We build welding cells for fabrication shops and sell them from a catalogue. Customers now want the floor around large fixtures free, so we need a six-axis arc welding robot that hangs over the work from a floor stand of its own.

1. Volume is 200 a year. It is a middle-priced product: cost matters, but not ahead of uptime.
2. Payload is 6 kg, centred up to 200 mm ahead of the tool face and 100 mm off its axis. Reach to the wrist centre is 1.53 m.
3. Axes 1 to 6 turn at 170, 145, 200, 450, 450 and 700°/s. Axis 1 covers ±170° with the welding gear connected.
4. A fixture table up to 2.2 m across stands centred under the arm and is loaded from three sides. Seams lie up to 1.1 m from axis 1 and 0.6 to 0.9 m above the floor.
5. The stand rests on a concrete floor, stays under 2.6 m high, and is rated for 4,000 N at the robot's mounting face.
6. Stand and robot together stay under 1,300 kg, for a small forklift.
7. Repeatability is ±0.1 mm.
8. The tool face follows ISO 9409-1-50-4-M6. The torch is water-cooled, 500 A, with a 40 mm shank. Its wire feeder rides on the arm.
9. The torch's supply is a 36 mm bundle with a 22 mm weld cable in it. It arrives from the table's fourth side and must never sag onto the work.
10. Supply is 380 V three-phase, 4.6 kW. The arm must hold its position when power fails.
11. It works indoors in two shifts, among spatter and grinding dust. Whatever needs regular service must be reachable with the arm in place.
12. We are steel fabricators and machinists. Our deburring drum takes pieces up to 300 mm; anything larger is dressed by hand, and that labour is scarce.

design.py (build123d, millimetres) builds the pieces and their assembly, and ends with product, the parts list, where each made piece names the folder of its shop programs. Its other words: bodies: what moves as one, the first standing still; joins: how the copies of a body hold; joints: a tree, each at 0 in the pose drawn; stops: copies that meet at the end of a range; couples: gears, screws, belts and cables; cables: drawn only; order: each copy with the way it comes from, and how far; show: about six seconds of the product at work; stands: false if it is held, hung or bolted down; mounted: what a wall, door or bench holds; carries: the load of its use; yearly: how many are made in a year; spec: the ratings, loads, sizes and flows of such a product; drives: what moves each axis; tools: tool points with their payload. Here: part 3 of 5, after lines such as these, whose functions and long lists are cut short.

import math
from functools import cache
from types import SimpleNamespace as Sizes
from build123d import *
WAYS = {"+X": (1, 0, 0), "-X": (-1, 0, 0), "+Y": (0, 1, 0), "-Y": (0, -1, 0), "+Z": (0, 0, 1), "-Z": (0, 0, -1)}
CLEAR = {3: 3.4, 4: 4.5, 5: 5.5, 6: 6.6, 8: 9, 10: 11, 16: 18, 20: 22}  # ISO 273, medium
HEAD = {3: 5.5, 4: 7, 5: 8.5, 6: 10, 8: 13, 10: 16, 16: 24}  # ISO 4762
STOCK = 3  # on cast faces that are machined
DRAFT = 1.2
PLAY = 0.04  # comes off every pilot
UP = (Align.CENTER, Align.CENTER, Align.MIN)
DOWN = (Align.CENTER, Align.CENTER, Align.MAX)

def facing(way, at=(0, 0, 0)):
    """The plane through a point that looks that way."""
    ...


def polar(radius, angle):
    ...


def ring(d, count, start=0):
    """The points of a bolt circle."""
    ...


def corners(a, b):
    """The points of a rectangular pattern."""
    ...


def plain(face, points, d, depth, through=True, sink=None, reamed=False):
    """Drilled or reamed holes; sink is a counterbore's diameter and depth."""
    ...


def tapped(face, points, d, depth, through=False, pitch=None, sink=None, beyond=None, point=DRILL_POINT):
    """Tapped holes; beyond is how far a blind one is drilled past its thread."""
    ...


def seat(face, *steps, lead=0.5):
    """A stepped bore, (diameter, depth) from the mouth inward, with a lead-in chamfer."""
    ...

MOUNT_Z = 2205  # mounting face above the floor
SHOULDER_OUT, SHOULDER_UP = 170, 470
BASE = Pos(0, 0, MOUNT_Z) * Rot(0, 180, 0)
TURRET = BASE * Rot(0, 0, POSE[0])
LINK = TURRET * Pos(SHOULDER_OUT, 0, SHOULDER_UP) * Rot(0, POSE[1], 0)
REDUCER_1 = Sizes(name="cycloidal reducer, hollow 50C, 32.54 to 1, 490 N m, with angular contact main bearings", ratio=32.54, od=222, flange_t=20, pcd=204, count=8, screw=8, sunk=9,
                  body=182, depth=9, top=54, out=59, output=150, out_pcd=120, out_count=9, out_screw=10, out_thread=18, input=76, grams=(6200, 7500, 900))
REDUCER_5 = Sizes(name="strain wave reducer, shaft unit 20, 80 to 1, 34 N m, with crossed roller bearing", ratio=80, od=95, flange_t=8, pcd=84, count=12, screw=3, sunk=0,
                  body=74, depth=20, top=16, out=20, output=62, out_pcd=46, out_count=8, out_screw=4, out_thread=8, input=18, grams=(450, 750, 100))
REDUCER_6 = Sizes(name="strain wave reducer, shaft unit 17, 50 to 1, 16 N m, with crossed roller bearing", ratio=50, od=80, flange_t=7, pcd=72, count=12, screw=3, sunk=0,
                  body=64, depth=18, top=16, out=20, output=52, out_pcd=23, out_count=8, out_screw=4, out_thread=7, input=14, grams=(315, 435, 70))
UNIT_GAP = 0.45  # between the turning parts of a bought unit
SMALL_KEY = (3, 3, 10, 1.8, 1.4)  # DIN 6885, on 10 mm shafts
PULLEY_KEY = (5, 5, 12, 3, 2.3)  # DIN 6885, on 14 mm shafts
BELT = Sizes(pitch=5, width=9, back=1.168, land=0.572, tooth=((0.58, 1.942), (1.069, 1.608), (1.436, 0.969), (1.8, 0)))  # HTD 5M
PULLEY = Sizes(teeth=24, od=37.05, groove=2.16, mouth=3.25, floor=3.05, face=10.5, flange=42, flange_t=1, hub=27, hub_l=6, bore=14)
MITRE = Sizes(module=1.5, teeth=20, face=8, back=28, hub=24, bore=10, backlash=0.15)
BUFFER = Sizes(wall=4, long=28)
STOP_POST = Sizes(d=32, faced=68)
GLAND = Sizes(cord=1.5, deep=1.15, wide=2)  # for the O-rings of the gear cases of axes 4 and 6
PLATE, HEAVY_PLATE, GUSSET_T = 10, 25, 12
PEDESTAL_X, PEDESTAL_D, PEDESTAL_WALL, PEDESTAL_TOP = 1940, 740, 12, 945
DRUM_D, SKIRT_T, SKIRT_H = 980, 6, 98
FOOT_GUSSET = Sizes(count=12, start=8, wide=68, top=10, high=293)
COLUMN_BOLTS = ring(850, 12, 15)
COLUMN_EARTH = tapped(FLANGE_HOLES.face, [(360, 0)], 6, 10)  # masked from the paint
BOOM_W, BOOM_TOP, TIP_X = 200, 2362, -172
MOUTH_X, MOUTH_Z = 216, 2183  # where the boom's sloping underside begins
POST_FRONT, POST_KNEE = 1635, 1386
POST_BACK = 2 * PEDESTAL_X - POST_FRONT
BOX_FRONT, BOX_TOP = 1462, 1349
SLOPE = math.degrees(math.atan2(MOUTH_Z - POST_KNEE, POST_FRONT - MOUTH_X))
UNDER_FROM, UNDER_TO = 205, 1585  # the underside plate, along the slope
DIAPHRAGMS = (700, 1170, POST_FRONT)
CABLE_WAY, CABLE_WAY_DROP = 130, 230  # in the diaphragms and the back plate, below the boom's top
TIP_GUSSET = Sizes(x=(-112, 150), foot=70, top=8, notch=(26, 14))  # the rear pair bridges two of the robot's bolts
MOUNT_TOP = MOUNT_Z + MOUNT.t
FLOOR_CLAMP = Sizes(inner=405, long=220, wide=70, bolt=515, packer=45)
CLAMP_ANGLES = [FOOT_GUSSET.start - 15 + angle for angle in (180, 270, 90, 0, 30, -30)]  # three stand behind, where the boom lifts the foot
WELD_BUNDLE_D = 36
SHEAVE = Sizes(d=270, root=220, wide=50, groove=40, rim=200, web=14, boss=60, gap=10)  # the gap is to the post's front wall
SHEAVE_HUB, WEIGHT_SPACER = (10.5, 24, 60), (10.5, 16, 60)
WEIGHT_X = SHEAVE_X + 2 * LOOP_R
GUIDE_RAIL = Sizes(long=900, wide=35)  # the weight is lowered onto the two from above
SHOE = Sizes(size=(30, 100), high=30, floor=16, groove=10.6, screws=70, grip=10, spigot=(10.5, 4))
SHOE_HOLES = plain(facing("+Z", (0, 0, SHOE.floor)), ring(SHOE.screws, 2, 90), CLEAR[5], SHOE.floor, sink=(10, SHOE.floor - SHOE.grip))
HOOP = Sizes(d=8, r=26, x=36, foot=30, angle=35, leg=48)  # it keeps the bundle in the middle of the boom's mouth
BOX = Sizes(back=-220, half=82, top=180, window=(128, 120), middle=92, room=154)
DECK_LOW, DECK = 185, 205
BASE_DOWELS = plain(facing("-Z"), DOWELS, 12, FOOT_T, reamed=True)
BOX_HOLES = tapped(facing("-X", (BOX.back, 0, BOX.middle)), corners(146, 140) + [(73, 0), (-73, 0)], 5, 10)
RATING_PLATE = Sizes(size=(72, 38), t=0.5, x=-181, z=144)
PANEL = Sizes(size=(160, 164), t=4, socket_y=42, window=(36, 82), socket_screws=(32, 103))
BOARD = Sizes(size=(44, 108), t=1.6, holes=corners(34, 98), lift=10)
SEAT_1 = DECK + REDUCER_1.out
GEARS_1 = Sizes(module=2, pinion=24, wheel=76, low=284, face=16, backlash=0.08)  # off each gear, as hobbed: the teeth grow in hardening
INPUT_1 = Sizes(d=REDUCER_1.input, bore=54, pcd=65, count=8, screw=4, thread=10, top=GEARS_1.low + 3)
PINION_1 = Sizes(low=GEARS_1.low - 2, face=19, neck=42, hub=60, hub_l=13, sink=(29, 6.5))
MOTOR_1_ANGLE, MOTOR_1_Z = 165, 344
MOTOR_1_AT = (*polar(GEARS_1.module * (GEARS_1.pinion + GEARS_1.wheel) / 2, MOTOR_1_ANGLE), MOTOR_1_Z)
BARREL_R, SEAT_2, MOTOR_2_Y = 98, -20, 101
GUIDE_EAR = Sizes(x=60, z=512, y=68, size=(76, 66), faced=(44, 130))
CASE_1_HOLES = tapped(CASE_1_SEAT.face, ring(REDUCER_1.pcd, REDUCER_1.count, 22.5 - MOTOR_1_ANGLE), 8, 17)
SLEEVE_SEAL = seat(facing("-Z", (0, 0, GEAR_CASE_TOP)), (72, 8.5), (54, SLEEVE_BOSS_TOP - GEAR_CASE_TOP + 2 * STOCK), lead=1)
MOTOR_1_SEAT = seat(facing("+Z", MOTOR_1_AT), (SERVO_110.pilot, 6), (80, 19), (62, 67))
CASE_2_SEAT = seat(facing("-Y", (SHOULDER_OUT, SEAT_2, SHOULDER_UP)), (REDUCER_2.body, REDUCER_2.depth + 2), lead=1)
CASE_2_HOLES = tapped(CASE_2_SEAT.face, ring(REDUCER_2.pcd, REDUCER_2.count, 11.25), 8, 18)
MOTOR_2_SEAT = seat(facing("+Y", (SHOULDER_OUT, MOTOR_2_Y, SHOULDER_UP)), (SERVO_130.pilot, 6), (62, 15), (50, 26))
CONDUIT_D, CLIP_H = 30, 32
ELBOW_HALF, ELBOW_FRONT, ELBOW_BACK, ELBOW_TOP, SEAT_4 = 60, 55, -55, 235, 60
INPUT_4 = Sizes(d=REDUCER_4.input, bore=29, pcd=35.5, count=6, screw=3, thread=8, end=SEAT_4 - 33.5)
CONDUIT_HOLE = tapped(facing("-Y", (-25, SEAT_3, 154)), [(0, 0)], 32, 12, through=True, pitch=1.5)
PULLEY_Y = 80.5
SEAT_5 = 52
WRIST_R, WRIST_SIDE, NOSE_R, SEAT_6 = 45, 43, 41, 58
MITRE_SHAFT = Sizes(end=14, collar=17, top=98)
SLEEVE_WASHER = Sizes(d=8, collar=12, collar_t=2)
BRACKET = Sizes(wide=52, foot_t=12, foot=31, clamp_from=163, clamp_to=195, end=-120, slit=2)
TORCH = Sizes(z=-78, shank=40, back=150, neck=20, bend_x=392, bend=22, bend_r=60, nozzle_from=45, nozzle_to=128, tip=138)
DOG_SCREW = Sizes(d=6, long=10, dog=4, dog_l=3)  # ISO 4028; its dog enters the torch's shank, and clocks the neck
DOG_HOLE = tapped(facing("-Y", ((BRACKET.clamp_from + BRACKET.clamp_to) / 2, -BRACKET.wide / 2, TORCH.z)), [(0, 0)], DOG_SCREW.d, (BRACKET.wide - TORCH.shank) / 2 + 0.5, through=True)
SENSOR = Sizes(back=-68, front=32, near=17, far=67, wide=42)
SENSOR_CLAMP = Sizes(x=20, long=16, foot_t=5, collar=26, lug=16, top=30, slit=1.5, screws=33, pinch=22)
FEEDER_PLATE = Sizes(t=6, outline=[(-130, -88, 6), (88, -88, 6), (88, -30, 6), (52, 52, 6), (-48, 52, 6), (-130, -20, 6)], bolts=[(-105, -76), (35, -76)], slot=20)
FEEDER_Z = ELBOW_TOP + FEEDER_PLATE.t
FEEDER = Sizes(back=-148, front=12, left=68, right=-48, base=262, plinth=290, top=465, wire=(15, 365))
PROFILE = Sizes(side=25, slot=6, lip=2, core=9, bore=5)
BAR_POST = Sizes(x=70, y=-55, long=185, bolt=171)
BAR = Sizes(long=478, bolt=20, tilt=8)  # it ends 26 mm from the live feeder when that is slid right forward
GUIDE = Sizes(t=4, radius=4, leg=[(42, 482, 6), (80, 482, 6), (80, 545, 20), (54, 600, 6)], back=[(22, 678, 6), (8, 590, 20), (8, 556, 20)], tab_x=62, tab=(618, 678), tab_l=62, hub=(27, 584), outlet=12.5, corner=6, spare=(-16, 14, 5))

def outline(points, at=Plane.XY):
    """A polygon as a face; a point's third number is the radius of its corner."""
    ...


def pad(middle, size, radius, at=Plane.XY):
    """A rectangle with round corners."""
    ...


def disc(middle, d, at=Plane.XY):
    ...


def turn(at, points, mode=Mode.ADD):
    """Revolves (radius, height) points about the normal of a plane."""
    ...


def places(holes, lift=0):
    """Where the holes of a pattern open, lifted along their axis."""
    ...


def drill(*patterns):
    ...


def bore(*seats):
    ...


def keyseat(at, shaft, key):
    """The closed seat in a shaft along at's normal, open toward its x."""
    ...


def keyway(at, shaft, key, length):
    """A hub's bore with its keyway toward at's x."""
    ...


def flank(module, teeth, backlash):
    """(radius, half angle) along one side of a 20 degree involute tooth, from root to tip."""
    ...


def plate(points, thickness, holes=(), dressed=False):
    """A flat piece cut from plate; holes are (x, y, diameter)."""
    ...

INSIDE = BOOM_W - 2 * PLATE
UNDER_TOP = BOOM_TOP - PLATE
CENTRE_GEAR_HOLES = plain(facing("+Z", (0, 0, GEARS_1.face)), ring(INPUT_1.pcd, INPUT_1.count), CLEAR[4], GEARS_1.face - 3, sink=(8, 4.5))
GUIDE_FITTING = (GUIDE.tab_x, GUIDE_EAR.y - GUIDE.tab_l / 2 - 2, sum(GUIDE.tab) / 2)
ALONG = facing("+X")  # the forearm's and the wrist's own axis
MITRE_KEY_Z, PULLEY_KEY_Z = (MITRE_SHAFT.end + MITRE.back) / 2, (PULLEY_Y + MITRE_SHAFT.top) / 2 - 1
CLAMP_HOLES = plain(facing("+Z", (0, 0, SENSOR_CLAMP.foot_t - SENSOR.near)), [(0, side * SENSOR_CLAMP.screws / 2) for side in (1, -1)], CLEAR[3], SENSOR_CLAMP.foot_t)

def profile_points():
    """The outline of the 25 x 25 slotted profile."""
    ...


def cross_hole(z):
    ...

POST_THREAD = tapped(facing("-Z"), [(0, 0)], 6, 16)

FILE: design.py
def make_bar_post():
    with BuildPart() as post:
        add(plate(profile_points(), BAR_POST.long, [(0, 0, PROFILE.bore)]))
        drill(POST_THREAD, cross_hole(BAR_POST.bolt))
    return post.part


def make_slotted_bar():
    with BuildPart() as bar:
        add(plate(profile_points(), BAR.long, [(0, 0, PROFILE.bore)]))
        drill(cross_hole(BAR.bolt))
    return bar.part


# ================================================================ bought: fasteners
SOCKET_KEY = {3: 2.5, 4: 3, 5: 4, 6: 5, 8: 6, 10: 8, 16: 14}
HEXAGON = {5: (8, 3.5, 4.7), 10: (16, 6.4, 8.4), 12: (18, 7.5, 6), 16: (24, 10, 14.8), 20: (30, 12.5, 18)}  # across flats, a bolt's head, a nut
WASHER = {4: (4.3, 9, 0.8), 6: (6.4, 12, 1.6), 10: (10.5, 20, 2), 16: (17, 30, 3), 20: (21, 37, 3)}  # ISO 7089
BROAD_WASHER, TOOTHED_WASHER, SEALING_RING = (5.5, 18, 2), (6.4, 11, 0.7), (10.2, 14, 1)  # ISO 7094, DIN 6798, DIN 7603
LOCK_NUT = {5: (7.5, 6.2), 10: (15, 11.4)}  # ISO 7040: the collar, the whole height
TERMINAL = Sizes(hole=6.5, ring=11, t=1, barrel=5.6, start=10, end=16)  # DIN 46234 6-6
END_WASHER = {6: (6.6, 28, 3), 5: (5.5, 20, 2)}  # on the motors' shaft ends, where they cover the keyway
SEALS = {"sleeve": (50, 72, 8), 1: (60, 80, 8), 2: (40, 62, 7), 3: (30, 47, 7), "liner": (27, 37, 7)}  # DIN 3760
STANDOFF = Sizes(af=5.5, stud=PANEL.t, thread=6)


def hexagon(across, height, at=Plane.XY, mode=Mode.ADD):
    extrude(outline(ring(across / math.cos(math.radians(30)), 6), at), height, mode=mode)


def shank(d, length):
    turn(Plane.XY, [(0, 0), (d / 2, 0), (d / 2, d / 12 - length), (d / 2 - d / 12, -length), (0, -length)])


@cache
def make_cap_screw(d, length):
    with BuildPart() as screw:
        turn(Plane.XY, [(0, 0), (HEAD[d] / 2, 0), (HEAD[d] / 2, 0.9 * d), (HEAD[d] / 2 - 0.1 * d, d), (0, d)])
        hexagon(SOCKET_KEY[d], -0.55 * d, Plane.XY.offset(d), Mode.SUBTRACT)
        shank(d, length)
    return screw.part


def make_set_screw(d, length):
    with BuildPart() as screw:
        shank(d, length)
        hexagon(d / 2, -d / 2, mode=Mode.SUBTRACT)
    return screw.part


def make_dog_screw():
    s = DOG_SCREW
    with BuildPart() as screw:
        Cylinder(s.dog / 2, s.long, align=DOWN)
        shank(s.d, s.long - s.dog_l)
        hexagon(s.d / 2, -s.d / 2, mode=Mode.SUBTRACT)
    return screw.part


def make_bolt(d, length):
    with BuildPart() as bolt:
        hexagon(*HEXAGON[d][:2])
        shank(d, length)
    return bolt.part


def make_nut(d):
    with BuildPart() as nut:
        hexagon(HEXAGON[d][0], HEXAGON[d][2])
        Hole(d / 2)
    return nut.part


def make_lock_nut(d):
    collar, height = LOCK_NUT[d]
    with BuildPart() as nut:
        hexagon(HEXAGON[d][0], HEXAGON[d][2])
        Cylinder(collar / 2, height, align=UP)
        Hole(d / 2)
    return nut.part


def make_earth_terminal():
    t = TERMINAL
    with BuildPart() as terminal:
        extrude(disc((0, 0), t.ring), t.t)
        extrude(pad((t.end / 2, 0), (t.end, t.barrel - 1), 0), t.t)
        extrude(disc((0, t.barrel / 2 + 0.1), t.barrel, facing("+X", (t.start, 0, 0))), t.end - t.start)
        drill(plain(facing("+Z", (0, 0, t.t)), [(0, 0)], t.hole, t.t))
    return terminal.part


def make_ring(bore_d, outside, height):
    """A washer, or one ring of a bearing."""
    with BuildPart() as washer:
        Cylinder(outside / 2, height, align=UP)
        Hole(bore_d / 2)
    return washer.part


def make_pin(d, length):
    with BuildPart() as pin:
        Cylinder(d / 2, length, align=UP)
        chamfer(pin.edges().filter_by(GeomType.CIRCLE), d / 10)
    return pin.part


def make_key(key):
    with BuildPart() as piece:
        extrude(pad((0, 0), (key[0], key[2]), key[0] / 2), key[1])
    return piece.part


def make_circlip(clip):
    inner = clip.groove / 2
    with BuildPart() as circlip:
        with BuildSketch():
            with Locations((0, 0.2 * clip.band)):
                Circle(inner + 0.8 * clip.band)
            Rectangle(6 * clip.hole, inner + clip.lug, align=(Align.CENTER, Align.MAX))
            Circle(inner + clip.lug, mode=Mode.INTERSECT)
            Circle(inner, mode=Mode.SUBTRACT)
            Rectangle(2 * clip.hole, clip.d, align=(Align.CENTER, Align.MAX), mode=Mode.SUBTRACT)
            with Locations(*[(side * 2 * clip.hole, -inner - clip.lug / 3) for side in (1, -1)]):
                Circle(clip.hole / 2, mode=Mode.SUBTRACT)
        extrude(amount=clip.t)
    return circlip.part


def make_screw_plug(d, collar, length):
    with BuildPart() as plug:
        Cylinder(collar / 2, 3, align=UP)
        shank(d, length)
        hexagon(d / 2, -5, Plane.XY.offset(3), Mode.SUBTRACT)
    return plug.part


def make_standoff():
    with BuildPart() as standoff:
        hexagon(STANDOFF.af, BOARD.lift)
        shank(3, STANDOFF.stud)
        extrude(disc((0, 0), 3, Plane.XY.offset(BOARD.lift)), -STANDOFF.thread, mode=Mode.SUBTRACT)
    return standoff.part


def make_bolt_sleeve():
    w, long = SLEEVE_WASHER, BRACKET.foot_t - 0.5
    with BuildPart() as sleeve:
        turn(Plane.XY, [(3.1, w.collar_t), (w.collar / 2, w.collar_t), (w.collar / 2, 0), (w.d / 2, 0), (w.d / 2, -long), (3.1, -long)])
    return sleeve.part


def make_buffer(bore_d):
    with BuildPart() as buffer:
        add(make_ring(bore_d - 0.4, bore_d + 2 * BUFFER.wall, BUFFER.long))
        chamfer(buffer.edges().filter_by(GeomType.CIRCLE), 1)
    return buffer.part


def make_o_ring(bore_d):
    with BuildPart() as o_ring:
        Torus((bore_d + GLAND.cord) / 2, GLAND.cord / 2)
    return o_ring.part


def make_rating_plate():
    return plate(pad((0, 0), RATING_PLATE.size, 4), RATING_PLATE.t)


# ================================================================ bought: bearings, seals, belts, gears
def races(bearing):
    """The diameter at which a ball bearing's rings are parted."""
    return round(bearing[0] + 0.32 * (bearing[1] - bearing[0]), 1)


def make_inner_ring(bearing):
    return make_ring(bearing[0], races(bearing), bearing[2])


def make_outer_ring(bearing):
    return make_ring(races(bearing) + 0.2, *bearing[1:])


def make_shaft_seal(d, outside, wide):
    """Its air side lies on z = 0."""
    case = [(0.93, 0), (1, 0.1), (1, 0.9), (0.93, 1), (0.76, 1), (0.72, 0.95), (0.72, 0.28)]
    lip = [(0.3, 0.28), (0.25, 0.42), (0.4, 0.6), (0.4, 0.88), (0.3, 0.95), (0.23, 0.95), (0, 0.72), (0.2, 0.28), (0.22, 0)]
    with BuildPart() as seal:
        turn(Plane.XY, [(d / 2 + a * (outside - d) / 2, b * wide) for a, b in case] + [(d / 2 + a * wide, b * wide) for a, b in lip])
    return seal.part


PITCH_R = PULLEY.teeth * BELT.pitch / (2 * math.pi)
PULLEY_L = PULLEY.hub_l + PULLEY.face + 2 * PULLEY.flange_t
BELT_Y = PULLEY_Y + (PULLEY.hub_l + PULLEY_L) / 2
PULLEY_SCREW = tapped(facing("+Y", (0, PULLEY.hub / 2, PULLEY.hub_l / 2)), [(0, 0)], 4, (PULLEY.hub - PULLEY.bore) / 2 + 0.3, through=True)


def make_pulley():
    p = PULLEY
    rim, low, high = p.od / 2, p.hub_l + p.flange_t, PULLEY_L - p.flange_t
    groove = outline([(rim + 0.3, p.mouth / 2), (rim - p.groove, p.floor / 2, 1.4), (rim - p.groove, -p.floor / 2, 1.4), (rim + 0.3, -p.mouth / 2)], Plane.XY.offset(low))
    with BuildPart() as pulley:
        turn(Plane.XY, [(0, 0), (p.hub / 2, 0), (p.hub / 2, p.hub_l), (p.flange / 2, p.hub_l), (p.flange / 2, low), (rim, low), (rim, high), (p.flange / 2, high), (p.flange / 2, PULLEY_L), (0, PULLEY_L)])
        add([Rot(0, 0, 360 * k / p.teeth) * Solid.extrude(groove, (0, 0, p.face)) for k in range(p.teeth)], mode=Mode.SUBTRACT)
        keyway(Plane.XY, p.bore, PULLEY_KEY, PULLEY_L)
        drill(PULLEY_SCREW)
    return pulley.part


def make_belt(teeth):
    """Round two equal pulleys, on the origin and along x."""
    centres, wrap = (teeth - PULLEY.teeth) * BELT.pitch / 2, math.pi * PITCH_R

    def point(along, out):
        lap, along = divmod(along, centres + wrap)
        angle = max(along - centres, 0) / PITCH_R
        x, y = min(along, centres) + (PITCH_R + out) * math.sin(angle), (PITCH_R + out) * math.cos(angle)
        return (centres - x, -y) if lap else (x, y)

    tooth = [(-u, depth) for u, depth in BELT.tooth[::-1]] + list(BELT.tooth)
    back = 2 * (PITCH_R + BELT.back)
    with BuildPart() as belt:
        extrude(pad((centres / 2, 0), (centres + back, back), back / 2), BELT.width / 2, both=True)
        extrude(outline([point((k + 0.5) * BELT.pitch + u, -BELT.land - depth) for k in range(teeth) for u, depth in tooth]), BELT.width, both=True, mode=Mode.SUBTRACT)
    return belt.part


MITRE_SCREW = tapped(facing("+Y", (0, MITRE.hub / 2, MITRE.back - 4.5)), [(0, 0)], 4, (MITRE.hub - MITRE.bore) / 2 + 0.5, through=True)


def make_mitre_gear():
    """The cones' apex is the origin, and a tooth lies on x."""
    m = MITRE
    r, root = m.module * m.teeth / 2, 1.25 * m.module / math.sqrt(2)
    cone = r * math.sqrt(2)
    toe = 1 - m.face / cone
    side = [(cone - 1.6 * m.module, flank(m.module, m.teeth * math.sqrt(2), m.backlash)[0][1])] + flank(m.module, m.teeth * math.sqrt(2), m.backlash)
    points = [(radius * math.cos(a) - cone, way * radius * math.sin(a)) for way in (1, -1) for radius, a in side[::way]]
    tooth = Solid.make_loft([outline([(u * f, v * f) for u, v in points], Plane((r * f, 0, r * f), (1, 0, -1), (1, 0, 1))).outer_wire() for f in (toe, 1)], ruled=True)
    with BuildPart() as mitre:
        front = ((r - root) * (toe + 0.01), (r + root) * (toe + 0.01))
        turn(Plane.XY, [(0, front[1]), front, (r - root, r + root), (m.hub / 2, 2 * r - m.hub / 2 + 0.5), (m.hub / 2, m.back), (0, m.back)])
        add([Rot(0, 0, 360 * k / m.teeth) * tooth for k in range(m.teeth)])
        keyway(Plane.XY, m.bore, SMALL_KEY, m.back)
        drill(MITRE_SCREW)
    return mitre.part


# ================================================================ bought: servo motors
# The flange lies on z = 0, and the shaft points along +z.
def servo_inside(s):
    """Radius of the stator's bore and of its outside; where the laminations begin and end."""
    return round(0.24 * s.body), round(0.41 * s.body), -s.flange_t - round(0.1 * s.length), -round(0.68 * s.length)


def servo_sockets(s):
    """The power and the encoder socket: z is outward, x the way that the cable leaves."""
    on_cap = Plane((s.cap / 2, 0, -s.length - s.cap_l / 2), (0, 0, 1), (1, 0, 0)).location
    power = Plane((s.body / 2, 0, -s.power_at), (0, 0, 1), (1, 0, 0)).location if s.power_at else Rot(0, 0, 180) * on_cap
    return [place * Rot(0, 0, aim) for place, aim in zip((power, on_cap), s.aims)]


def servo_screws(s):
    return plain(facing("-Z", (0, 0, -s.flange_t)), ring(s.pcd, 4, 45), CLEAR[s.screw], s.flange_t)


def make_servo_housing(s):
    room, front, back = servo_inside(s)[1], -s.flange_t - round(0.05 * s.length), -round(0.87 * s.length)  # the fluted body lies between two end shields
    end, relief, inner = -s.length - s.cap_l, HEAD[s.screw] / 2 + 1, s.shaft / 2 + 3.1
    with BuildPart() as housing:
        extrude(pad((0, 0), (s.flange,) * 2, 0), -s.flange_t)
        extrude(disc((0, 0), 1.34 * s.flange), -s.flange_t, mode=Mode.INTERSECT)
        with BuildSketch(Plane.XY.offset(-s.flange_t)):
            Rectangle(s.body, s.body)
            with Locations(*corners(*[s.pcd / math.sqrt(2) - 2 * relief + s.body] * 2)):  # room for the flange's screws
                RectangleRounded(s.body, s.body, relief, mode=Mode.SUBTRACT)
        extrude(amount=s.flange_t - s.length)
        flutes = [Rot(0, 0, 90 * k) * Pos(s.body / 2, side * s.body / 6, (front + back) / 2) for k in range(4) for side in (1, -1)]
        with Locations(*flutes):
            Box(s.body / 20, s.body / 7, front - back, mode=Mode.SUBTRACT)
        with Locations(*[Rot(0, 0, 90 * k) * Pos(s.body / 2, 0, z) for k in range(4) for z in (front, back)]):  # their seams
            Box(1.2, s.body, 1, mode=Mode.SUBTRACT)
        if s.octagon:
            extrude(outline([(x, y, 3) for x, y in ring(s.cap / math.cos(math.radians(22.5)), 8, 22.5)]), end)
        knob = [(s.knob[0] / 2, end), (s.knob[0] / 2, end - s.knob[1], 3), (0, end - s.knob[1])] if s.knob else [(0, end)]
        cap = [(0, 0)] if s.octagon else [(s.cap / 2, -1), (s.cap / 2, end, s.cap / 12)] + knob
        turn(Plane.XY, [(0, s.pilot_h), (s.pilot / 2 - 0.5, s.pilot_h), ((s.pilot - PLAY) / 2, s.pilot_h - 0.5), ((s.pilot - PLAY) / 2, 0)] + cap)
        for place in servo_sockets(s):
            extrude(disc((0, 0), 0.75 * s.plug, Plane(place).offset(-s.plug / 4)), s.plug / 2)
        turn(Plane.XY, [(0, s.pilot_h), (inner, s.pilot_h), (inner, -s.flange_t), (room, -s.flange_t), (room, 6 - s.length), (inner, 6 - s.length), (inner, -s.length),
                        (s.cap / 2 - 3, -s.length), (s.cap / 2 - 3, end + 4), (0, end + 4)], Mode.SUBTRACT)
        drill(servo_screws(s))
    return housing.part


def make_servo_stator(s):
    bore_r, room, front, back = servo_inside(s)
    heads = round(0.06 * s.length)
    with BuildPart() as stator:
        turn(Plane.XY, [(bore_r, front), (bore_r + 2, front), (bore_r + 2, front + heads, 2), (room - 2, front + heads, 2), (room - 2, front), (room, front),
                        (room, back), (room - 2, back), (room - 2, back - heads, 2), (bore_r + 2, back - heads, 2), (bore_r + 2, back), (bore_r, back)])
    return stator.part


def key_middle(s):
    return s.shaft_l - 2 - s.key[2] / 2


def servo_end(s):
    """The centre hole of the shaft, DIN 332."""
    return tapped(facing("+Z", (0, 0, s.shaft_l)), [(0, 0)], s.end_screw, 18 if s.end_screw > 5 else 12)


def make_servo_rotor(s):
    bore_r, _, front, back = servo_inside(s)
    r, tip, tail = s.shaft / 2 + 3, (s.shaft - 0.02) / 2, -s.length - s.cap_l + 8
    with BuildPart() as rotor:
        turn(Plane.XY, [(0, s.shaft_l), (tip - 0.5, s.shaft_l), (tip, s.shaft_l - 0.5), (tip, s.collar), (r, s.collar), (r, -s.flange_t - 0.1), (r + 1.5, -s.flange_t - 0.1), (r + 1.5, front),
                        (bore_r - 0.5, front), (bore_r - 0.5, back), (r + 1.5, back), (r + 1.5, 6.1 - s.length), (r, 6.1 - s.length), (r, -s.length), (4, -s.length), (4, tail), (0, tail)])
        keyseat(Plane.XY.offset(key_middle(s)), s.shaft, s.key)
        drill(servo_end(s))
    return rotor.part


def make_servo_brake(s):
    with BuildPart() as brake:
        extrude(disc((0, 0), 2 * servo_inside(s)[1] - 4, Plane.XY.offset(6 - s.length)), round(0.17 * s.length))
        Hole(s.shaft / 2 + 5, s.length)
    return brake.part


def make_servo_encoder(s):
    with BuildPart() as encoder:
        extrude(disc((0, 0), s.cap - 8, Plane.XY.offset(-s.length - 1)), 8 - s.cap_l)
        extrude(disc((0, 0), s.cap - 6, Plane.XY.offset(-s.length - 1)), -2)
        Hole(4.5, s.length + s.cap_l)
    return encoder.part


def plug_mouth(s):
    return 1.3 * s.plug, 0, s.plug_h


def make_servo_plug(s):
    """A keyed right-angle plug over its socket."""
    d, r = s.plug, s.plug / 2
    with BuildPart() as plug:
        turn(Plane.XY, [(0, 0), (r, 0), (r, s.plug_h + r, d / 4), (0, s.plug_h + r)])
        turn(facing("+X", (0, 0, s.plug_h)), [(0, 0), (0.35 * d, 0), (0.35 * d, 0.8 * d), (0.45 * d, 0.8 * d), (0.45 * d, plug_mouth(s)[0], d / 10), (0, plug_mouth(s)[0])])
        Cylinder(0.375 * d, d / 4, align=UP, mode=Mode.SUBTRACT)
    return plug.part


# ================================================================ bought: reducers
END_WALL, COLLAR, O_RING = 4, 3, Sizes(cord=2, deep=1.6, wide=2.8, at=-4)


def case_screws(r):
    return plain(facing("+Z", (0, 0, r.flange_t)), ring(r.pcd, r.count), CLEAR[r.screw], r.flange_t, sink=(HEAD[r.screw] + 1, r.sunk) if r.sunk else None)


def output_threads(r):
    return tapped(facing("+Z", (0, 0, r.out)), ring(r.out_pcd, r.out_count), r.out_screw, r.out_thread)


def make_reducer_case(r):
    body, neck, race, lip, o = (r.body - PLAY) / 2, r.input / 2 + UNIT_GAP, r.output / 2 + COLLAR + UNIT_GAP, r.output / 2 + UNIT_GAP, O_RING
    groove = [(body, o.at - o.wide / 2), (body - o.deep, o.at - o.wide / 2), (body - o.deep, o.at + o.wide / 2), (body, o.at + o.wide / 2)] * r.name.startswith("cycloidal")
    with BuildPart() as case:
        turn(Plane.XY, [(neck, -r.depth), (body - 0.5, -r.depth), (body, 0.5 - r.depth)] + groove + [(body, 0), (r.od / 2, 0), (r.od / 2, r.flange_t), (body, r.flange_t), (body, r.top - 0.5), (body - 0.5, r.top),
                        (lip, r.top), (lip, r.top - END_WALL), (race, r.top - END_WALL), (race, END_WALL - r.depth), (neck, END_WALL - r.depth)])
        drill(case_screws(r))
    return case.part


def make_reducer_o_ring(r):
    with BuildPart() as o_ring, Locations((0, 0, O_RING.at)):
        Torus((r.body - PLAY + O_RING.cord) / 2 - O_RING.deep, O_RING.cord / 2)
    return o_ring.part


def make_reducer_output(r):
    low, high, neck, face = END_WALL + UNIT_GAP - r.depth, r.top - END_WALL - UNIT_GAP, r.input / 2 + UNIT_GAP, (r.output - PLAY) / 2
    with BuildPart() as output:
        turn(Plane.XY, [(neck, low + COLLAR + UNIT_GAP), (neck + COLLAR, low + COLLAR + UNIT_GAP), (neck + COLLAR, low), (r.output / 2 + COLLAR, low), (r.output / 2 + COLLAR, high),
                        (face, high), (face, r.out - 0.5), (face - 0.5, r.out), (neck, r.out)])
        drill(output_threads(r))
    return output.part


def input_shaft(r, end, short=1):
    """The input's outside: its end below the case, then the collar that its bearings hold."""
    low, neck = END_WALL + UNIT_GAP - r.depth, (r.input - PLAY) / 2
    turn(Plane.XY, [(0, end[0][1])] + end + [(neck, end[-1][1]), (neck, low), (neck + COLLAR, low), (neck + COLLAR, low + COLLAR), (neck, low + COLLAR), (neck, r.out - short), (0, r.out - short)])


INPUT_THREADS = {1: tapped(facing("-Z", (0, 0, SEAT_1 - INPUT_1.top)), ring(INPUT_1.pcd, INPUT_1.count), INPUT_1.screw, INPUT_1.thread),
                 4: tapped(facing("-Z", (0, 0, INPUT_4.end - SEAT_4)), ring(INPUT_4.pcd, INPUT_4.count), INPUT_4.screw, INPUT_4.thread)}
INPUT_GEAR_WEB = 7  # under the screw that holds an input gear on its motor


def make_hollow_input(r, bore_d, threads):
    with BuildPart() as tube:
        input_shaft(r, [(r.input / 2 - 1, threads.face.origin.Z)])
        Hole(bore_d / 2)
        drill(threads)
    return tube.part


def make_input_gear(r, servo, hub, flange_z):
    """It is keyed on the motor's shaft, and screwed to its end through the reducer's bore."""
    start, floor = flange_z + servo.collar, flange_z + servo.shaft_l + 1
    with BuildPart() as stem:
        input_shaft(r, [(hub / 2 - 1.5, start), (hub / 2, start + 0.5), (hub / 2, floor + 7)] if hub > r.input else [(hub / 2 - 1.5, start)], 12)
        keyway(Plane.XY.offset(start), servo.shaft, servo.key, floor - start)
        drill(plain(facing("+Z", (0, 0, r.out)), [(0, 0)], CLEAR[6], r.out - floor, sink=(12, r.out - floor - INPUT_GEAR_WEB + 1)))
    return stem.part


def make_keyed_input(r, d, shoulder, end, key, key_z):
    with BuildPart() as shaft:
        input_shaft(r, [(d / 2 - 0.5, end), ((d - 0.02) / 2, end + 0.5), ((d - 0.02) / 2, shoulder)])
        keyseat(Plane.XY.offset(key_z), d, key)
    return shaft.part


CASE_5_Y = SEAT_5 + REDUCER_5.flange_t
INPUT_5 = (REDUCER_5, PULLEY.bore, CASE_5_Y - PULLEY_Y, CASE_5_Y - MITRE_SHAFT.top, PULLEY_KEY, CASE_5_Y - PULLEY_KEY_Z)
INPUT_6 = (REDUCER_6, MITRE.bore, MITRE.back - SEAT_6, MITRE_SHAFT.end - SEAT_6, SMALL_KEY, MITRE_KEY_Z - SEAT_6)


# ================================================================ bought: connectors and cable fittings
CONNECTOR = Sizes(flange=(43, 113), flange_t=4, body=(43, 93), high=28, hood=56, gland=(28, 14))  # size 16B
CONNECTOR_SCREWS = plain(facing("+Z", (0, 0, CONNECTOR.flange_t)), corners(*PANEL.socket_screws), CLEAR[4], CONNECTOR.flange_t)
HOLDER = Sizes(d=42, wall=5.5, wide=22, foot=26, web=8)
BUNDLE_D, HARNESS_D, WRIST_BUNDLE_D = 18, 30, 14  # the cables of motors 1 and 2, the whole harness, and those of motors 5 and 6
FITTING = Sizes(thread=11, hexagon=41, bore=26, neck=34, bend=24, d=42, sleeve=40, long=70, aim=20)  # it leads the conduit forward, out of the link's sweep
FEEDER_SOCKET = Sizes(d=16, metal=36, boot=68)
WIRE_FITTING = Sizes(d=12, hexagon=17, out=22, back=14, bore=4)
SPOOL_HUB = Sizes(d=50, long=130, flange=88, flange_t=5, lift=30, nut=(58, 18))
GROMMET = Sizes(over=0.4, collar=4, lip=3)
EDGE_GUARD = Sizes(nose=6, leg=18, t=3, grip=0.04)
TIE_R = WELD_BUNDLE_D / 2
TIE = Sizes(wide=4.8, t=1.3, head=(8, 7.9, 5.6), hole=0)
EYE_TIE = Sizes(wide=12.7, t=2, head=(11.4, 18, 7.6), hole=6.4, eye_t=3)  # it bears the take-up's pull
MOTOR_CABLES = {1: (9, 6), 2: (9, 6), 3: (6, 5), 4: (6, 5), 5: (6, 5), 6: (6, 5)}  # power with brake, encoder


def make_connector_socket():
    c = CONNECTOR
    with BuildPart() as socket:
        extrude(pad((0, 0), c.flange, 4), c.flange_t)
        extrude(pad((0, 0), c.body, 6), c.high)
        extrude(pad((0, 0), (PANEL.window[0] - 2, PANEL.window[1] - 4), 3), -PANEL.t - 8)  # the insert's terminals
        drill(CONNECTOR_SCREWS)
    return socket.part


def make_connector_hood():
    c = CONNECTOR
    with BuildPart() as hood_piece:
        loft([pad((0, 0), (c.body[0] - less / 4, c.body[1] - less), 6, Plane.XY.offset(c.high + z)) for z, less in ((0, 0), (c.hood - 16, 2), (c.hood, 24))], ruled=True)
        hexagon(*c.gland, Plane.XY.offset(c.high + c.hood))
    return hood_piece.part


def make_connector_lever():
    """One of the two latches that hook over the hood."""
    c = CONNECTOR
    half, end = c.body[0] / 2, c.body[1] / 2
    hook = [(y, c.high + z, 2) for y, z in ((18, -14), (end + 3, -14), (end + 3, 11), (22, 14), (22, 6), (35, 3), (35, -6), (18, -6))]
    with BuildPart() as lever:
        extrude(outline(hook, facing("+X")), half + 1.5, both=True)
        Box(2 * half, 2 * end + 1, 4 * c.high, mode=Mode.SUBTRACT)
    return lever.part


def make_holder(bore_d):
    h = HOLDER
    r = max(h.d / 2, bore_d / 2 + h.wall)
    with BuildPart() as holder:
        extrude(outline([(-h.foot / 2, 0), (h.foot / 2, 0), (r, CLIP_H - 12), (r, CLIP_H + r, r - 2), (-r, CLIP_H + r, r - 2), (-r, CLIP_H - 12)], Plane.XZ), h.wide / 2, both=True)
        extrude(disc((0, CLIP_H), bore_d, Plane.XZ), h.wide, both=True, mode=Mode.SUBTRACT)
        drill(plain(facing("+Z", (0, 0, CLIP_H + r)), [(0, 0)], CLEAR[6], CLIP_H + r, sink=(11, CLIP_H + r - h.web)))
    return holder.part


def make_conduit_fitting():
    """A quarter bend from its thread toward +x."""
    f = FITTING
    bend, outlet = Axis((f.bend, 0, 0), (0, 1, 0)), facing("+X", (0, 0, f.bend))
    with BuildPart() as fitting:
        shank(CONDUIT_HOLE.d, f.thread)
        hexagon(f.hexagon, 5)
        revolve(disc((0, 0), f.neck), bend, 90)
        turn(outlet, [(0, f.bend), (f.neck / 2, f.bend), (f.neck / 2, f.sleeve - 4), (f.d / 2, f.sleeve), (f.d / 2, f.long, 3), (0, f.long)])
        extrude(disc((0, 0), f.bore), -f.thread, mode=Mode.SUBTRACT)
        revolve(disc((0, 0), f.bore), bend, 90, mode=Mode.SUBTRACT)
        bore(seat(outlet.offset(f.long), (CONDUIT_D + 0.5, f.long - f.sleeve), (f.bore, f.long - f.bend)))
    return fitting.part

def make_plug_grommet(hole, long, bore_d):
    """A split grommet that is pushed into a hole up to its collar."""
    g, r = GROMMET, (hole + GROMMET.over) / 2
    with BuildPart() as grommet:
        turn(Plane.XY, [(bore_d / 2, -g.lip, 2), (hole / 2 + g.collar, -g.lip), (hole / 2 + g.collar, 0), (r, 0), (r, long - 2), (r - 1, long), (bore_d / 2, long, 2)])
    return grommet.part


def make_edge_grommet(hole, wall, bore_d):
    lip, r = GROMMET.lip, hole / 2
    with BuildPart() as grommet:
        turn(Plane.XY, [(bore_d / 2, -lip, 4), (r + lip, -lip, 1), (r + lip, 0), (r, 0), (r, wall), (r + lip, wall), (r + lip, wall + lip, 1), (bore_d / 2, wall + lip, 4)])
    return grommet.part


def make_edge_guard():
    g = EDGE_GUARD
    with BuildPart() as guard:
        extrude(outline([(-g.nose, -g.t, 7), (g.leg, -g.t, 2), (g.leg, g.grip), (0, g.grip), (0, PLATE - g.grip), (g.leg, PLATE - g.grip), (g.leg, PLATE + g.t, 2), (-g.nose, PLATE + g.t, 7)], Plane.XZ),
                INSIDE / 2 - 1, both=True)
    return guard.part


def make_guide_shoe():
    with BuildPart() as shoe:
        extrude(pad((0, 0), SHOE.size, 3), SHOE.high)
        with Locations((0, 0, SHOE.floor)):
            Box(SHOE.groove, SHOE.size[1], SHOE.high, align=(Align.CENTER, Align.CENTER, Align.MIN), mode=Mode.SUBTRACT)
        extrude(disc((0, 0), SHOE.spigot[0]), -SHOE.spigot[1])
        chamfer(shoe.edges().sort_by(Axis.Z)[0], 1)
        drill(SHOE_HOLES)
    return shoe.part


def make_sheave():
    s = SHEAVE
    bore_r = SHEAVE_HUB[1] / 2 + 0.1
    side = [(bore_r, s.wide / 2), (s.boss / 2, s.wide / 2), (s.boss / 2, s.web / 2, 5), (s.rim / 2, s.web / 2, 5), (s.rim / 2, s.wide / 2), (s.d / 2, s.wide / 2, 2), (s.d / 2, s.groove / 2, 2),
            (s.root / 2, s.groove / 2, s.groove / 2)]
    with BuildPart() as sheave:
        turn(Plane.XY.offset(SHEAVE_HUB[2] / 2), side + [(r, -z, *corner) for r, z, *corner in side[::-1]])
    return sheave.part


def tie_eye(t):
    """The back of a tie's screw eye, from the middle of its bundle."""
    return Vector(-TIE_R - (t.t + t.head[0]) / 2, 0, -TIE_R - t.head[2] - t.hole)


def make_cable_tie(t):
    """Closed round a bundle along y, with its tail cut off; a thin lead finds room in the corner at its head."""
    r = TIE_R
    with BuildPart() as tie:
        for half, mode in ((r + t.t, Mode.ADD), (r, Mode.SUBTRACT)):
            extrude(outline([(-half, -half), (half, -half, half), (half, half, half), (-half, half, half)], Plane.XZ), t.wide / 2, both=True, mode=mode)
        extrude(pad((-r - t.t / 2, 0), t.head[:2], 1.5, Plane.XY.offset(-r)), -t.head[2])
        if t.hole:
            eye = facing("+X", tie_eye(t))
            extrude(outline([(-t.hole, -t.hole, t.hole), (t.hole, -t.hole, t.hole), (t.hole, 0), (t.wide / 2, t.hole + 1), (-t.wide / 2, t.hole + 1), (-t.hole, 0)], eye), t.eye_t)
            extrude(disc((0, 0), t.hole, eye), t.eye_t, mode=Mode.SUBTRACT)
    return tie.part


def make_feeder_socket():
    f = FEEDER_SOCKET
    with BuildPart() as socket:
        shank(f.d, 9)
        hexagon(19, 4)
        turn(Plane.XY, [(0, 4), (9, 4), (9, 16), (f.d / 2, 17), (f.d / 2, f.metal), (6, f.metal), (4, f.boot), (0, f.boot)])
    return socket.part


def make_wire_fitting():
    f = WIRE_FITTING
    with BuildPart() as fitting:
        shank(f.d, f.back)
        hexagon(f.hexagon, 6)
        Cylinder(f.d / 2 + 1, f.out, align=UP)
        Hole(f.bore / 2)
    return fitting.part


HUB_THREAD = tapped(facing("-Z"), [(0, 0)], 10, 24)


def make_spool_hub():
    h = SPOOL_HUB
    with BuildPart() as spindle:
        turn(Plane.XY, [(0, 0), (h.d / 2 - 8, 0), (h.d / 2 - 8, h.lift), (h.flange / 2, h.lift), (h.flange / 2, h.lift + h.flange_t), (h.d / 2 + 6, h.lift + h.flange_t), (h.d / 2, h.lift + 30),
                        (h.d / 2, h.long), (h.nut[0] / 2, h.long), (h.nut[0] / 2, h.long + h.nut[1], 5), (0, h.long + h.nut[1])])
        drill(HUB_THREAD)
    return spindle.part


# ================================================================ bought: feeder, torch and seam sensor
FEEDER_WALL, FEED_ROLL, FEED_X = 3, Sizes(d=30, wide=12), -55
FEEDER_FOOT = Sizes(t=4, back=-100, half=50, flange=(-120, 50, -88))
FEEDER_INLETS = [plain(facing("-Y", (0, FEEDER.right, 0)), [point], d, FEEDER_WALL) for point, d in (((-12, 400), 24), ((-12, 372), 12), ((-32, 384), 10), ((-34, 404), 10))]  # weld cable, gas, water in and out
TORCH_SOCKET = Sizes(d=46, long=40, flange=54)
TORCH_STEPS = Sizes(ring=BRACKET.clamp_to, body=222, boot=266, coupling=300, neck=336, nipples=(274, 318), nipple_at=((9, -29), (-9, -29)))
TORCH_AXIS = facing("+X", (0, 0, TORCH.z))
SENSOR_THREADS = tapped(facing("+Z", (SENSOR_CLAMP.x, 0, -SENSOR.near)), CLAMP_HOLES.points, 3, 7)
SENSOR_SOCKET = tapped(facing("-X", (SENSOR.back, 0, -36)), [(0, 0)], 12, 8, pitch=1)
SENSOR_PLUG = Sizes(thread=6, hexagon=19, d=15, long=22)


def make_feeder_foot():
    f, t = FEEDER_FOOT, FEEDER_FOOT.t
    with BuildPart() as foot:
        extrude(outline([(-f.half - 2, FEEDER_Z), (t - f.half - 2, FEEDER_Z), (t - f.half - 2, FEEDER.base - t), (f.half - t, FEEDER.base - t), (f.half - t, FEEDER_Z), (f.half, FEEDER_Z),
                         (f.half, FEEDER.base, t), (-f.half - 2, FEEDER.base, t)], facing("+X", (f.back, 0, 0))), FEEDER.front - f.back)
        back, front, side = f.flange
        extrude(outline([(back, side, 6), (front, side, 6), (front, -f.half), (back, -f.half)], Plane.XY.offset(FEEDER_Z)), t)
        drill(plain(facing("+Z", (0, 0, FEEDER_Z + t)), FEEDER_PLATE.bolts, CLEAR[10], t))
    return foot.part


def make_feeder_plinth():
    with BuildPart() as plinth:
        back = FEEDER_FOOT.back
        extrude(outline([(back, FEEDER.right + 4, 4), (FEEDER.front, FEEDER.right + 4, 4), (FEEDER.front, FEEDER.left - 6, 4), (back, FEEDER.left - 6, 4)], Plane.XY.offset(FEEDER.base)), FEEDER.plinth - FEEDER.base)
    return plinth.part


def make_feeder_case():
    """Open on the side of the rolls."""
    f, w = FEEDER, FEEDER_WALL
    with BuildPart() as case:
        extrude(outline([(f.right, f.plinth), (f.left, f.plinth), (f.left, f.top - 28), (f.left - 30, f.top), (f.right, f.top)], facing("+X", (f.back, 0, 0))), f.front - f.back)
        for y0, y1 in ((f.wire[0] - FEED_ROLL.wide / 2, f.left), (f.right + w, f.wire[0] - FEED_ROLL.wide / 2 - w)):
            extrude(outline([(y0, f.plinth + w), (y1, f.plinth + w), (y1, f.top - w), (y0, f.top - w)], facing("+X", (f.back + w, 0, 0))), f.front - f.back - 2 * w, mode=Mode.SUBTRACT)
        extrude(disc(f.wire, 10, facing("+X", (f.back, 0, 0))), f.front - f.back, mode=Mode.SUBTRACT)
        drill(*FEEDER_INLETS)
    return case.part


def make_feed_roll():
    d, wide = FEED_ROLL.d, FEED_ROLL.wide
    with BuildPart() as roll:
        turn(Plane.XY, [(0, 0), (d / 2, 0), (d / 2, wide / 2 - 0.7), (d / 2 - 0.8, wide / 2), (d / 2, wide / 2 + 0.7), (d / 2, wide), (7, wide), (7, wide + 14, 2), (0, wide + 14)])
    return roll.part


def make_feeder_motor():
    """With its worm gear, behind the rolls' wall."""
    f = FEEDER
    wall = f.wire[0] - FEED_ROLL.wide / 2 - FEEDER_WALL
    with BuildPart() as motor:
        extrude(disc((FEED_X, f.wire[1] - FEED_ROLL.d / 2), 70, facing("-Y", (0, wall, 0))), 36)
        extrude(disc((FEED_X - 36, wall - 24), 46, Plane.XY.offset(f.plinth + 30)), 130)
    return motor.part


def make_torch_socket():
    with BuildPart() as socket:
        s = TORCH_SOCKET
        front = facing("+X", (FEEDER.front, *FEEDER.wire))
        extrude(pad((0, 0), (s.flange, s.flange), 4, front), 6)
        turn(front, [(0, 0), (s.d / 2, 0), (s.d / 2, s.long, 4), (0, s.long)])
        extrude(disc((0, 0), 4, front), s.long, mode=Mode.SUBTRACT)
    return socket.part


def torch_part(points):
    with BuildPart() as part:
        turn(TORCH_AXIS, [(1.5, points[0][1])] + points + [(1.5, points[-1][1])])
    return part.part


def make_torch_body():
    """The shank, and the housing of the collision switch."""
    t, r = TORCH_STEPS, (TORCH.shank - PLAY) / 2
    with BuildPart() as body:
        add(torch_part([(r - 1, TORCH.back), (r, TORCH.back + 1), (r, t.body), (r + 4, t.body), (r + 4, t.body + 16), (r + 2, t.boot)]))
        drill(plain(DOG_HOLE.face, [(0, 0)], DOG_SCREW.dog + PLAY, DOG_SCREW.long, through=False))
    return body.part


def make_torch_ring():
    with BuildPart() as lock_ring:
        t, r = TORCH_STEPS, (TORCH.shank - PLAY) / 2
        turn(TORCH_AXIS, [(r, t.ring), (r + 2, t.ring, 1), (r + 2, t.body), (r, t.body)])
    return lock_ring.part


def make_torch_boot():
    t = TORCH_STEPS
    folds = [(22 - 3 * (k % 2), t.boot + (t.coupling - t.boot) * k / 6) for k in range(7)]
    return torch_part(folds)


def screw_head(at, d):
    """The head of a screw that is sunk in a bought unit."""
    turn(at, [(d / 2, 0), (d / 2 + 1, 0), (d / 2 + 1, -3), (d / 2, -3)], Mode.SUBTRACT)
    hexagon(d / 2, -3, at, Mode.SUBTRACT)


def make_torch_coupling():
    """The neck's brass socket, with the nipples for the cooling water."""
    t = TORCH_STEPS
    with BuildPart() as coupling:
        add(torch_part([(17, t.coupling), (17, t.neck - 8), (12, t.neck)]))
        extrude(pad((0, -22), (28, 24), 5, TORCH_AXIS.offset(t.coupling + 4)), t.nipples[1] - t.coupling)
        for point in t.nipple_at:
            extrude(disc(point, 9, TORCH_AXIS.offset(t.nipples[0])), t.nipples[1] - t.nipples[0])
        screw_head(facing("+Y", (t.nipples[1], 17, TORCH.z)), 10)  # it locks the neck
    return coupling.part


def make_torch_neck():
    x, z = polar(TORCH.nozzle_from, TORCH.bend)
    with BuildPart() as neck:
        with BuildLine(Plane.XZ) as path:
            FilletPolyline((TORCH_STEPS.neck, TORCH.z), (TORCH.bend_x, TORCH.z), (TORCH.bend_x + x, TORCH.z + z), radius=TORCH.bend_r)
        sweep(disc((0, 0), TORCH.neck - PLAY, TORCH_AXIS.offset(TORCH_STEPS.neck)), path.wire())
    return neck.part


def make_gas_nozzle():
    t = TORCH
    with BuildPart() as nozzle:
        turn(ALONG, [(4, t.nozzle_from), (9.9, t.nozzle_from), (9.9, t.nozzle_to - 30), (8.5, t.nozzle_to), (7, t.nozzle_to), (8, t.nozzle_to - 30), (8, t.nozzle_from + 10), (4, t.nozzle_from + 10)])
    return nozzle.part


def make_contact_tip():
    t = TORCH
    with BuildPart() as tip:
        turn(ALONG, [(0, t.nozzle_from), (4, t.nozzle_from), (4, t.nozzle_to - 6), (2, t.nozzle_to + 1), (0.6, t.nozzle_to + 1), (0.6, t.tip), (0, t.tip)])
    return tip.part


def make_seam_sensor():
    s = SENSOR
    middle = -(s.near + s.far) / 2
    with BuildPart() as sensor:
        extrude(pad((0, middle), (s.wide, s.far - s.near), 2, ALONG.offset(s.back)), s.front - s.back)
        for z, d in ((middle - 4, 9), (middle - 17, 9)):  # the laser's and the camera's window
            extrude(disc((0, z), d, ALONG.offset(s.front)), -1.5, mode=Mode.SUBTRACT)
        screw_head(facing("+Y", (s.back + 22, s.wide / 2, middle + 8)), 8.5)
        drill(SENSOR_THREADS, SENSOR_SOCKET)
    return sensor.part


def make_sensor_plug():
    p = SENSOR_PLUG
    with BuildPart() as plug:
        shank(SENSOR_SOCKET.d, p.thread)
        hexagon(p.hexagon, 6)
        turn(Plane.XY, [(0, 6), (p.d / 2 - 1, 6), (p.d / 2 - 1, 10), (p.d / 2, 10), (p.d / 2, p.long, 2), (0, p.long)])
    return plug.part


# ================================================================ where each copy lies, and how it gets there
FITTED = {}  # piece: its copies, as (body, place)
CAP_SCREWS = {}  # piece: (diameter, length)
WORLD = Location()


def point(place, at=(0, 0, 0)):
    return [round(v, 3) for v in (place * Pos(*at)).position]


def heading(place, way):
    return [round(v, 6) for v in (place * Pos(*WAYS[way])).position - place.position]


def put(name, body, spots, travel=40, way="+Z"):
    """Notes where copies of a piece lie, and gives the step that brings them there; way is in the piece's own axes."""
    spots = spots if isinstance(spots, list) else [spots]
    before = len(FITTED.setdefault(name, []))
    FITTED[name] += [(body, spot) for spot in spots]
    return {"put": [f"{name}-{before + k + 1}" for k in range(len(spots))], "from": heading(spots[0], way), "travel": travel}


def each(name, body, spots, travel=40, way="+Z"):
    return [put(name, body, spot, travel, way) for spot in spots]


def together(*steps):
    """The parts of one bought unit."""
    return {**steps[0], "put": [copy for step in steps for copy in step["put"]]}


def built(name, frame, way, travel, first, *steps):
    """A group that is put together on the bench, and the step that fits it."""
    return [{"group": name, "steps": [first if "group" in first else {"put": first["put"]}, *steps]}, {"put": ["@" + name], "from": heading(frame, way), "travel": travel}]


def on(frame, holes, lift=0):
    return [frame * place for place in places(holes, lift)]


def screws(body, frame, holes, grip, length, travel=None):
    """Cap screws into a pattern of tapped holes, through so much metal."""
    name = f"Screw M{holes.d}x{length}"
    CAP_SCREWS[name] = holes.d, length
    return put(name, body, on(frame, holes, grip), travel or length + 5)


def clocked(frame, holes):
    """The middle of a bolt circle, with x toward its first hole."""
    return frame * holes.face.location * Rot(0, 0, math.degrees(math.atan2(*holes.points[0][::-1])))


def at(frame, way, *where):
    return frame * facing(way, where or (0, 0, 0)).location


def key_name(key):
    return "Key {}x{}x{}".format(*key)


def key(body, shaft_at, d, size, z):
    return put(key_name(size), body, at(shaft_at, "+X", d / 2 - size[3], 0, z), 8)


def motor(s, body, rotor_body, place, rotor_place):
    label = f"Servo {s.flange}"
    parts = [put(f"{label} {part}", body, place, s.shaft_l + 40, "-Z") for part in ("housing", "stator", "brake", "encoder")]
    unit = together(*parts, put(f"{label} rotor", rotor_body, rotor_place))
    return [unit, key(rotor_body, rotor_place, s.shaft, s.key, key_middle(s))]


def motor_plugs(s, body, place):
    return each(f"Servo {s.flange} plug", body, [place * socket for socket in servo_sockets(s)], s.plug / 2)


def reducer(k, bodies, case, output, input_place, travel, way="+Z"):
    parts = [put(f"Reducer {k} {part}", body, place, travel, way) for part, body, place in zip(("case", "output", "input"), bodies, (case, output, input_place))]
    return together(*parts, *([put(f"Reducer {k} O-ring", bodies[0], case)] if k <= 3 else []))


def seal(k, body, frame, bore_seat):
    """A motor's lip seal on the floor of its bore, with its air side outward."""
    (d, outside, wide), depth = SEALS[k], bore_seat.steps[1][1]
    return put(f"Seal {d}x{outside}", body, frame * bore_seat.face.location * Pos(0, 0, wide - depth) * Rot(180, 0, 0), depth + 80, "-Z")


def shaft_end(body, rotor_place, s, lift, length):
    """The washer and screw that hold a pinion on its motor."""
    washer = END_WASHER[s.end_screw]
    return [put(f"End washer {washer[1]}", body, on(rotor_place, servo_end(s), lift), 15), screws(body, rotor_place, servo_end(s), lift + washer[2], length)]


def o_ring(d, body, frame, gland, travel):
    """In the first step of a bore, under a flange."""
    return put(f"O-ring {d}", body, frame * gland.face.offset(-GLAND.deep / 2).location, travel)


def singly(step):
    """Screws round a part, which come from different sides."""
    return [{**step, "put": [copy]} for copy in step["put"]]


def buffer(body, frame, face, d=STOP_POST.d):
    return put(f"Stop buffer {d}", body, frame * face.location)


def flush_plugs(body, frame, *ports):
    return each("Flush plug", body, [on(frame, holes, -1)[0] for holes in ports], 15)


def grease_plugs(body, seats, travel=40):
    return [put("Sealing ring", body, seats, travel), put("Grease plug", body, [place * Pos(0, 0, SEALING_RING[2]) for place in seats], travel)]


def earth(frame, holes, turn_by, travel):
    """An earth lead's ring, under a toothed washer and a screw of its own."""
    place = on(frame, holes)[0] * Rot(0, 0, turn_by)
    return [put("Earth terminal", "column", place, travel), put("Toothed washer", "column", place * Pos(0, 0, TERMINAL.t), travel),
            screws("column", frame, holes, TERMINAL.t + TOOTHED_WASHER[2], 10, travel)]


def holder(body, frame, holes, name="Conduit holder", turn_by=0, travel=40):
    return [put(name, body, [place * Rot(0, 0, turn_by) for place in on(frame, holes)], travel), screws(body, frame, holes, HOLDER.web, 16, travel + 30)]


def pulley(body, shaft_at, z, way=1):
    """Its hub's end lies at z on the shaft."""
    place = shaft_at * Pos(0, 0, z) * Rot(90 - 90 * way, 0, 0)
    return [put("Pulley", body, place, 30), put("Set screw M4x6", body, at(place, "+Y", 0, PULLEY.bore / 2 - 0.01 + 6, PULLEY.hub_l / 2), 10)]


def mitre(body, place):
    return [put("Mitre gear", body, place, 25, "-Z"), put("Set screw M4x6", body, at(place, "+Y", 0, MITRE.bore / 2 - 0.01 + 6, MITRE_SCREW.face.origin.Z), 10)]


def bearing(number, inner_body, outer_body, place, travel, way="+Z"):
    return together(put(f"Bearing {number} outer ring", outer_body, place, travel, way), put(f"Bearing {number} inner ring", inner_body, place))


# ---------------------------------------------------------------- column
PEDESTAL = Pos(PEDESTAL_X, 0, 0)
HANGING = Rot(0, 90, 0)  # a plate across the boom, from its upper edge down
WAY_Z = BOOM_TOP - CABLE_WAY_DROP
UNDER_AT = Pos(MOUTH_X, 0, MOUTH_Z) * Rot(0, SLOPE, 0) * Pos(UNDER_FROM, 0, 0)
MOUNT_AT = Pos(0, 0, MOUNT_Z)
CLAMPS = [PEDESTAL * Rot(0, 0, angle) for angle in CLAMP_ANGLES]
ANCHORS = [place * Pos(FLOOR_CLAMP.bolt, 0, 0) for place in CLAMPS]
DISC = PEDESTAL * Pos(0, 0, PEDESTAL_TOP - HEAVY_PLATE)
UNDER_FLANGE = [DISC * Pos(x, y, -HEAVY_PLATE) * Rot(180, 0, 0) for x, y in COLUMN_BOLTS]


def side_plates(y, way):
    return [put("Post side", "column", at(WORLD, "-Y", BOX_FRONT, y, (BOX_TOP + PEDESTAL_TOP) / 2), 450, way), put("Boom side", "column", at(WORLD, "-Y", 0, y, 0), 450, way)]


def gussets(name, x, z):
    return each(name, "column", [at(Pos(x, 0, z) * Rot(0, 0, turn_by), "+X", -GUSSET_T / 2, BOOM_W / 2, 0) for turn_by in (0, 180)], 500, "+Y")


COLUMN_STEPS = [
    *built("pedestal", WORLD, "+Z", 100,
           put("Foot ring", "column", PEDESTAL),
           put("Pedestal tube", "column", PEDESTAL * Pos(0, 0, HEAVY_PLATE)),
           *each("Foot gusset", "column", [at(PEDESTAL * Rot(0, 0, FOOT_GUSSET.start + 360 * k / FOOT_GUSSET.count), "-Y", PEDESTAL_D / 2, GUSSET_T / 2, HEAVY_PLATE) for k in range(FOOT_GUSSET.count)], 100, "+X"),
           put("Pedestal flange", "column", DISC * Pos(0, 0, -HEAVY_PLATE))),
    put("Anchor", "column", ANCHORS, 100),
    put("Clamp packer", "column", [place * Pos(FLOOR_CLAMP.inner + FLOOR_CLAMP.long - FLOOR_CLAMP.packer, 0, 0) for place in CLAMPS]),
    *each("Floor clamp", "column", [place * Pos(FLOOR_CLAMP.inner, 0, HEAVY_PLATE) for place in CLAMPS], 100),
    put("Washer M20", "column", [place * Pos(0, 0, 2 * HEAVY_PLATE) for place in ANCHORS], 60),
    put("Nut M20", "column", [place * Pos(0, 0, 2 * HEAVY_PLATE + WASHER[20][2]) for place in ANCHORS], 60),
    *built("boom", WORLD, "+Z", 150,
           put("Post disc", "column", DISC),
           *each("Skirt", "column", [DISC * Pos(0, 0, -SKIRT_H) * Rot(0, 0, turn_by) for turn_by in (0, 180)], 40, "-Z"),
           *side_plates(BOOM_W / 2, "-Z"),
           put("Post wall", "column", Pos(POST_FRONT, 0, UNDER_TOP) * HANGING, 700, "-Y"),
           put("Front diaphragm", "column", Pos(DIAPHRAGMS[0], 0, UNDER_TOP) * HANGING, 700, "-Y"),
           put("Middle diaphragm", "column", Pos(DIAPHRAGMS[1], 0, UNDER_TOP) * HANGING, 700, "-Y"),
           *side_plates(PLATE - BOOM_W / 2, "+Z"),
           # The inner plates are welded to both sides, and get their grommets and a draw cord, while top, underside and back are open; the rest is welded from outside
           *each("Edge grommet", "column", [at(WORLD, "+X", x, 0, WAY_Z) for x in DIAPHRAGMS], 25),
           *each("Guide rail", "column", [Pos(WEIGHT_X - PLATE / 2, side * (INSIDE - GUIDE_RAIL.wide) / 2, PEDESTAL_TOP + GUIDE_RAIL.long) * HANGING for side in (1, -1)], 300),
           put("Boom underside", "column", UNDER_AT, 40, "-Z"),
           put("Guide hoop", "column", UNDER_AT * Pos(HOOP.x, 0, PLATE), 360),
           put("Post wall", "column", Pos(POST_BACK - PLATE, 0, UNDER_TOP) * HANGING, 220),
           put("Box front", "column", Pos(BOX_FRONT, 0, BOX_TOP - PLATE) * HANGING, 40, "-Z"),
           put("Box top", "column", Pos(BOX_FRONT, 0, BOX_TOP - PLATE), 200, "-X"),
           put("Tip plate", "column", Pos(TIP_X, 0, UNDER_TOP) * HANGING, 40, "-Z"),
           put("Boom top", "column", Pos(TIP_X, 0, UNDER_TOP)),
           put("Mounting plate", "column", MOUNT_AT, 100, "-Z"),
           *gussets("Post gusset", PEDESTAL_X, PEDESTAL_TOP),
           *[step for name, x in zip(("Tip gusset", "Rear tip gusset"), TIP_GUSSET.x) for step in gussets(name, x, MOUNT_TOP)]),
    *each("Washer M16", "column", UNDER_FLANGE, 130),
    *each("Bolt M16x50", "column", [place * Pos(0, 0, WASHER[16][2]) for place in UNDER_FLANGE], 130),
    *earth(DISC, COLUMN_EARTH, 0, 20),
    put("Edge grommet", "column", at(WORLD, "+X", POST_BACK - PLATE, 0, WAY_Z), 25),
    put("Edge guard", "column", UNDER_AT, 30, "-X"),
    put("Dowel 12x40", "column", on(BASE, BASE_DOWELS, -20)),
]

# ---------------------------------------------------------------- base and turret
CASE_1 = clocked(TURRET, CASE_1_HOLES)
OUTPUT_1 = at(BASE, "-Z", 0, 0, SEAT_1)
CENTRE_GEAR = TURRET * Pos(0, 0, GEARS_1.low) * Rot(0, 0, MOTOR_1_ANGLE)
INPUT_1_AT = CENTRE_GEAR * Pos(0, 0, SEAT_1 - GEARS_1.low) * Rot(180, 0, 0)
PINION_1_AT = TURRET * Pos(*MOTOR_1_AT[:2], PINION_1.low) * Rot(0, 0, MOTOR_1_ANGLE + 180 / GEARS_1.pinion)
MOTOR_1 = at(TURRET, "-Z", *MOTOR_1_AT) * Rot(0, 0, -90)
ROTOR_1 = PINION_1_AT * Pos(0, 0, MOTOR_1_Z - PINION_1.low) * Rot(180, 0, 0)
CASE_2 = clocked(TURRET, CASE_2_HOLES)
OUTPUT_2 = at(LINK, "-Y", 0, SEAT_2, 0)
INPUT_2_AT = TURRET * CASE_2_SEAT.face.location
ROTOR_2 = at(TURRET, "-Y", SHOULDER_OUT, MOTOR_2_Y, SHOULDER_UP)
MOTOR_2 = ROTOR_2 * Rot(0, 0, -90)
PANEL_AT = BASE * BOX_HOLES.face.location
RATING_AT = BASE * Pos(RATING_PLATE.x, -BOX.half - 3, -STOCK) * Rot(90 - DRAFT, 0, 0) * Pos(0, RATING_PLATE.z + STOCK)
SOCKETS = [PANEL_AT * Pos(side * PANEL.socket_y, 0, PANEL.t) for side in (1, -1)]
BOARD_AT = PANEL_AT * Pos(0, 0, -BOARD.lift) * Rot(180, 0, 0)
BOARD_THREADS = tapped(facing("+Z"), BOARD.holes, 3, STANDOFF.thread)
GUIDE_AT = at(TURRET, "-Y", 0, GUIDE_EAR.y + GUIDE.t, 0)
HUB_AT = GUIDE_AT * Pos(*GUIDE.hub, GUIDE.t)
WIRE_OUTLET = at(TURRET, "+X", *GUIDE_FITTING)

TURRET_STEPS = [
    put("Turret", "turret", TURRET),
    put("Seal 50x72", "turret", TURRET * SLEEVE_SEAL.face.offset(-SLEEVE_SEAL.steps[0][1]).location, 120),
    seal(1, "turret", TURRET, MOTOR_1_SEAT),
    seal(2, "turret", TURRET, MOTOR_2_SEAT),
    *built("reducer 1", TURRET, "-Z", 110,
           reducer(1, ("turret", "column", "input 1"), CASE_1, OUTPUT_1, INPUT_1_AT, 0),
           put("Centre gear", "input 1", CENTRE_GEAR),
           screws("input 1", INPUT_1_AT, INPUT_THREADS[1], GEARS_1.low + GEARS_1.face - CENTRE_GEAR_HOLES.sink[1] - INPUT_1.top, 16)),
    screws("turret", TURRET, CASE_1_HOLES, REDUCER_1.flange_t - REDUCER_1.sunk, 25, 80),
    put("Base", "column", BASE, 60, "-Z"),
    screws("column", OUTPUT_1, output_threads(REDUCER_1), DECK - DECK_LOW, 35, 230),
